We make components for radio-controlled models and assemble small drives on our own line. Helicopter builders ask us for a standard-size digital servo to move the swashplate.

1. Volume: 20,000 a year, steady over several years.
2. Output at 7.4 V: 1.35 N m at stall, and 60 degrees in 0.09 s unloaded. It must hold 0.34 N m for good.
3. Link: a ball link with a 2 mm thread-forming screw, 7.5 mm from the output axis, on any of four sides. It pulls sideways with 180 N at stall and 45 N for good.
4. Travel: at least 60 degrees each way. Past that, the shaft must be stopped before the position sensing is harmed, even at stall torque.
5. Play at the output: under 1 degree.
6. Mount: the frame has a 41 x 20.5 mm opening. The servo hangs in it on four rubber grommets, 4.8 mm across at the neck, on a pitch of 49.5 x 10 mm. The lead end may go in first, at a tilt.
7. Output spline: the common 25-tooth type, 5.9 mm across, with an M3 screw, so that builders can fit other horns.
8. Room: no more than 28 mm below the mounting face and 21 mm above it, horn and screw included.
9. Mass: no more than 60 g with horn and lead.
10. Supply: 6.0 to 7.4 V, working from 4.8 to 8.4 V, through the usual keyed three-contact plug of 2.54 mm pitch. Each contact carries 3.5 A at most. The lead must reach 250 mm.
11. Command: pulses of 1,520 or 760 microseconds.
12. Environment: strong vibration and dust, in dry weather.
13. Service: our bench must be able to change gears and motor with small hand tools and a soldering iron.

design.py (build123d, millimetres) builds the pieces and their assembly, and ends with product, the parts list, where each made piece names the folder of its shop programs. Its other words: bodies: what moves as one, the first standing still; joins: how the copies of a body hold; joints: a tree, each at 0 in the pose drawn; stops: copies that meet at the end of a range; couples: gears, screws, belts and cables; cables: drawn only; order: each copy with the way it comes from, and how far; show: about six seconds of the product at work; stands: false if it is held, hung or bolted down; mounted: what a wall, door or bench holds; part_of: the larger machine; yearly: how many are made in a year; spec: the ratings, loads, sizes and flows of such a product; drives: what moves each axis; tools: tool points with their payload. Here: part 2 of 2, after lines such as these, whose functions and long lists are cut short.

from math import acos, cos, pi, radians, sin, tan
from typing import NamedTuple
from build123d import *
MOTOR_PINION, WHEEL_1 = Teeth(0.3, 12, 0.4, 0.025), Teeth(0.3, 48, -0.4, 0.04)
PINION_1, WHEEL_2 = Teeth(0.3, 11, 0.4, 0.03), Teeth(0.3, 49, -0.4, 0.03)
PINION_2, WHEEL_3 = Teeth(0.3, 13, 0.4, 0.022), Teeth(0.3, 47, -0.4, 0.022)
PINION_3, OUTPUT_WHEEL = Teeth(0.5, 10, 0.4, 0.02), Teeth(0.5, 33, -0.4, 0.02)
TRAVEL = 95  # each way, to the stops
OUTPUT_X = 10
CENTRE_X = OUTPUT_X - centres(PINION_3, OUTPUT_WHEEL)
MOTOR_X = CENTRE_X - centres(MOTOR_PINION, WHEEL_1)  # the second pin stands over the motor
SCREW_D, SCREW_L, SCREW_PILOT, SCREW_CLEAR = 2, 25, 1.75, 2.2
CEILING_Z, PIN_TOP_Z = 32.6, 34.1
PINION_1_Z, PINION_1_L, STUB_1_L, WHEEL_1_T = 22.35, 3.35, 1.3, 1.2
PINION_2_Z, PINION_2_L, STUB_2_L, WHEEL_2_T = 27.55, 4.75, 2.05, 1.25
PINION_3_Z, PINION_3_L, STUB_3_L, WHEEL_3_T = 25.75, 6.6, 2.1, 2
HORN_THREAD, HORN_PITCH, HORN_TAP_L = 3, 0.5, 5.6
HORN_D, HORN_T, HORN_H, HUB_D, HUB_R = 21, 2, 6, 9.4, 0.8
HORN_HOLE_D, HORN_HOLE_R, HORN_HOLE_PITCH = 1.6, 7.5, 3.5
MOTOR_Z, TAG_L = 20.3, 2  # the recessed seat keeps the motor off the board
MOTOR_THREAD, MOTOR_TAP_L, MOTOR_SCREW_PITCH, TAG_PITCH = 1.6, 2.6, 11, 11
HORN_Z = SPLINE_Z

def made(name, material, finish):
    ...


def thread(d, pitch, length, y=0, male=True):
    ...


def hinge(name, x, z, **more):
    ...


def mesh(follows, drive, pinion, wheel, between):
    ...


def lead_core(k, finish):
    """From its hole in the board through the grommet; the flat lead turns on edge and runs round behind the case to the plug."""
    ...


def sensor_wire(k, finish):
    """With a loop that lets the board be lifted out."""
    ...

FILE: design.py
CASE_GREY, UP, DOWN = "#4a494f plastic", [0, 0, 1], [0, 0, -1]
MOTOR = "coreless DC servo motor 1717, knurled 2 mm shaft, 7.4 V, 24000 rpm, 9.3 mN m and 3.2 A at stall"
POT = "servo potentiometer 5 kilohm, 220 degrees, flatted shaft with chisel point"
MR106 = "ball bearing MR106ZZ 6x10x3"

product = {
    "name": "Digital helicopter servo, standard size",
    "yearly": 20000,
    "pieces": {
        **made("Upper case", "PA6-GF30", CASE_GREY),
        **made("Middle case", "PA6-GF30", CASE_GREY),
        **made("Bottom cover", "PA6-GF30", CASE_GREY),
        **made("Horn", "PA6", "#1c1c1c plastic"),
        **made("Label", "PET", "#191414 plastic"),
        **made("Grommet", "rubber NBR", "black rubber"),
        **made("Motor pinion", "brass C360", "brass"),
        **made("First pinion", "alloy steel 42CrMo4", "steel"),
        **made("First wheel", "acetal (POM)", "white plastic"),
        **made("Second pinion", "case-hardening steel 16MnCr5", "steel"),
        **made("Second wheel", "brass C360", "brass"),
        **made("Third pinion", "alloy steel 42CrMo4", "steel"),
        **made("Third wheel", "case-hardening steel 16MnCr5", "steel"),
        **made("Output gear", "alloy steel 42CrMo4", "steel"),
        **made("Coupler", "acetal (POM)", "white plastic"),
        **made("Centre pin", "bearing steel 100Cr6", "steel"),
        **made("Second pin", "bearing steel 100Cr6", "steel"),
        **made("Pin bush", "phosphor bronze", "bronze"),
        **made("Board", "FR4", "green plastic"),
        "Motor": {"bought": MOTOR, "finish": "steel", "material": "steel", "grams": 19,
                  "threads": [thread(MOTOR_THREAD, 0.35, MOTOR_TAP_L, side * MOTOR_SCREW_PITCH / 2, False) for side in (-1, 1)]},
        "Motor shaft": {"bought": MOTOR, "finish": "steel", "material": "steel", "grams": 0.5},
        "Potentiometer": {"bought": POT, "finish": "black plastic", "material": "PBT", "grams": 1.3},
        "Potentiometer shaft": {"bought": POT, "finish": "brass", "material": "brass", "grams": 0.7},
        "Bearing inner ring": {"bought": MR106, "finish": "steel", "material": "steel", "grams": 0.25},
        "Bearing outer ring": {"bought": MR106, "finish": "steel", "material": "steel", "grams": 0.5},
        "Motor screw": {"bought": "machine screw M1.6 x 3, cross-recessed pan head, with locking patch", "finish": "zinc steel",
                        "material": "steel", "grams": 0.1, "threads": [thread(MOTOR_THREAD, 0.35, 3)]},
        "Case screw": {"bought": "thread-forming screw for plastics 2 x 25, cross-recessed pan head", "finish": "blackened steel",
                       "material": "steel", "grams": 0.65, "threads": [thread(SCREW_D, -0.63, SCREW_L)]},
        "Potentiometer screw": {"bought": "thread-forming screw for plastics 1.7 x 4, cross-recessed pan head", "finish": "zinc steel",
                                "material": "steel", "grams": 0.1, "threads": [thread(1.7, -0.55, 4)]},
        "Horn screw": {"bought": "machine screw M3 x 6, cross-recessed low pan head, dark nickel, with locking patch", "finish": "#77736c paint",
                       "material": "steel", "grams": 0.55, "threads": [thread(HORN_THREAD, HORN_PITCH, 6)]},
        "Plug": {"bought": "keyed servo plug, 3 contacts at 2.54 mm, 3.5 A", "finish": "black plastic", "material": "PBT", "grams": 0.6},
    },
    "bodies": {
        "case": ["Middle case-1"],
        "output": ["Output gear-1", "Coupler-1", "Potentiometer shaft-1", "Bearing inner ring-2",
                   "Bearing outer ring-1", "Horn-1", "Horn screw-1"],
        "gear 3": ["Third pinion-1", "Third wheel-1"],
        "gear 2": ["Second pinion-1", "Second wheel-1"],
        "gear 1": ["First pinion-1", "First wheel-1"],
        "rotor": ["Motor shaft-1", "Motor pinion-1"],
    },
    "joins": [
        ["Motor pinion-1", "Motor shaft-1", "press"],
        ["First wheel-1", "First pinion-1", "press"],
        ["Second wheel-1", "Second pinion-1", "press"],
        ["Third wheel-1", "Third pinion-1", "press"],
        ["Horn-1", "Output gear-1", "press"],
        ["Second pin-1", "Middle case-1", "press"],
        ["Coupler-1", "Output gear-1", "press"],
        ["Bearing outer ring-1", "Output gear-1", "press"],
        ["Bearing outer ring-2", "Upper case-1", "press"],
        ["Pin bush-1", "Middle case-1", "press"],
        ["Pin bush-2", "Upper case-1", "press"],
        ["Pin bush-3", "Upper case-1", "press"],
        ["Board-1", "Motor-1", "solder"],
        ["Label-1", "Upper case-1", "glue"],
    ],
    "joints": [
        hinge("output", OUTPUT_X, CEILING_Z, range=[-TRAVEL, TRAVEL]),
        hinge("gear 3", CENTRE_X, PINION_3_Z + PINION_3_L / 2),
        hinge("gear 2", MOTOR_X, PINION_2_Z + PINION_2_L / 2),
        hinge("gear 1", CENTRE_X, PINION_1_Z + PINION_1_L / 2),
        hinge("rotor", MOTOR_X, MOTOR_Z),
    ],
    "stops": [{"joint": "output", "at": side * TRAVEL, "between": ["Output gear-1", "Upper case-1"]} for side in (-1, 1)],
    "couples": [
        mesh("gear 3", "output", PINION_3, OUTPUT_WHEEL, ["Third pinion-1", "Output gear-1"]),
        mesh("gear 2", "gear 3", PINION_2, WHEEL_3, ["Second pinion-1", "Third wheel-1"]),
        mesh("gear 1", "gear 2", PINION_1, WHEEL_2, ["First pinion-1", "Second wheel-1"]),
        mesh("rotor", "gear 1", MOTOR_PINION, WHEEL_1, ["Motor pinion-1", "First wheel-1"]),
    ],
    # 9.3 mN m x 213 x 0.7 gives 1.38 N m at stall, a quarter of it for good; 24000 rpm / 213, less friction, gives 60 degrees in 0.09 s
    "drives": [{"joint": "output", "by": ["Motor-1", "Motor shaft-1"], "rated": 0.34, "peak": 1.35, "speed": 667, "brake": False}],
    # The load is a ball link's sideways pull, 4.5 kg for good and 18 kg at stall, not a weight
    "tools": [{"on": "Horn-1", "at": [OUTPUT_X, -HORN_HOLE_R, HORN_Z + HORN_H], "payload_kg": 4.5}],
    # Supply: 6.0 to 7.4 V (4.8 to 8.4 V working), 3.2 A at stall and 3.3 A at most, from the receiver through plug and lead to J1.
    # 3.3 V, 20 mA: regulator U2, for the controller U1 and the potentiometer.
    # Motor: MOSFET bridge Q1 to Q4, through its two tags in the board. The low FETs are pulsed, and C7 and C8 keep the idle high FET off;
    # U1 waits 0.3 ms after a high FET before it turns on the low one of the same half.
    # Motor current: shunt R9 under the bridge, through R10 to U1's comparator and ADC. U1 ends each pulse at 3.3 A, also in a reversal,
    # and sums the winding's heat from the current: after a second of stall it falls back to 0.8 A, which is 1.5 W in the winding.
    # Potentiometer: three wires to the pads of RV1, the wiper on an ADC input. Command: the lead's white core, through R1 to a timer input.
    # There is no brake, fuse or stop button: the drive ends with the supply. The controller's firmware is left out
    "cables": [  # the lead is 300 long, and drawn short
        lead_core(-1, "black rubber"), lead_core(0, "red plastic"), lead_core(1, "white plastic"),
        sensor_wire(-1, "green plastic"), sensor_wire(0, "yellow plastic"), sensor_wire(1, "red plastic"),
    ],
    # Teeth and pins are greased. Lead, plug and grommet are one harness, soldered to the board before that goes in
    # Gear 3's bore is sized last: once its wheel is pressed on, a 2.01 reamer goes through it
    # The potentiometer goes in at mid travel, its blade along the case, and the output gear with its stop lug toward the lead's end
    "order": [
        {"put": ["Middle case-1"]},
        {"put": ["Pin bush-1"], "from": UP, "travel": 10},
        {"put": ["Potentiometer-1", "Potentiometer shaft-1"], "from": DOWN, "travel": 32},
        {"put": ["Potentiometer screw-1", "Potentiometer screw-2"], "from": DOWN, "travel": 20},
        {"put": ["Second pin-1"], "from": UP, "travel": 10},
        {"group": "gear 1", "steps": [{"put": ["First pinion-1"]}, {"put": ["First wheel-1"], "from": DOWN, "travel": 3}]},
        {"put": ["@gear 1"], "path": [[0, 5, 0], [0, 0, 13]]},
        {"put": ["Centre pin-1"], "from": UP, "travel": 14},
        {"group": "motor", "steps": [
            {"put": ["Motor-1", "Motor shaft-1"]},
            {"put": ["Motor pinion-1"], "from": UP, "travel": 5}]},
        {"put": ["@motor"], "from": DOWN, "travel": 25},
        {"put": ["Motor screw-1", "Motor screw-2"], "from": UP, "travel": 16},
        {"put": ["Grommet-1"], "from": DOWN, "travel": 6},
        {"put": ["Board-1"], "from": DOWN, "travel": 6},
        {"group": "gear 2", "steps": [{"put": ["Second wheel-1"]}, {"put": ["Second pinion-1"], "from": UP, "travel": 4}]},
        {"put": ["@gear 2"], "from": UP, "travel": 11},
        {"group": "output", "steps": [
            {"put": ["Output gear-1"]},
            {"put": ["Coupler-1"], "from": DOWN, "travel": 7},
            {"put": ["Bearing inner ring-1", "Bearing outer ring-1"], "from": DOWN, "travel": 4}]},
        {"put": ["@output"], "from": UP, "travel": 10},
        {"group": "gear 3", "steps": [{"put": ["Third pinion-1"]}, {"put": ["Third wheel-1"], "from": UP, "travel": 4}]},
        {"put": ["@gear 3"], "from": UP, "travel": 17},
        {"group": "top", "steps": [
            {"put": ["Upper case-1"]},
            {"put": ["Pin bush-2", "Pin bush-3"], "from": DOWN, "travel": 15},
            {"put": ["Bearing inner ring-2", "Bearing outer ring-2"], "from": DOWN, "travel": 16}]},
        {"put": ["@top"], "from": UP, "travel": 22},
        {"put": ["Bottom cover-1"], "from": DOWN, "travel": 5},
        {"put": ["Case screw-1", "Case screw-2", "Case screw-3", "Case screw-4"], "from": DOWN, "travel": 29},
        {"put": ["Label-1"], "from": UP, "travel": 8},
        {"put": ["Horn-1"], "from": UP, "travel": 6},
        {"put": ["Horn screw-1"], "from": UP, "travel": 9},
        {"put": ["Plug-1"], "from": [0, 1, 0], "travel": 10},
    ],
    "show": [
        {"move": {"output": 60}, "seconds": 1},
        {"move": {"output": -60}, "seconds": 1.5},
        {"move": {"output": 90}, "seconds": 1.2},
        {"move": {"output": -90}, "seconds": 1.4},
        {"move": {"output": 0}, "seconds": 0.9},
    ],
    "part_of": "radio-controlled helicopter",
    "stands": False, "mounted": ["Upper case-1"],  # screwed to the frame by its ears
    "spec": {"grams": 59, "volts": 7.4, "watts": 24,
             "loads": [{"joint": "output", "newton_metres": 1.35},
                       {"on": "Horn-1", "newtons": 180, "way": [1, 0, 0], "at": [OUTPUT_X, -HORN_HOLE_R, HORN_Z + HORN_H - HORN_T / 2]}]},
}
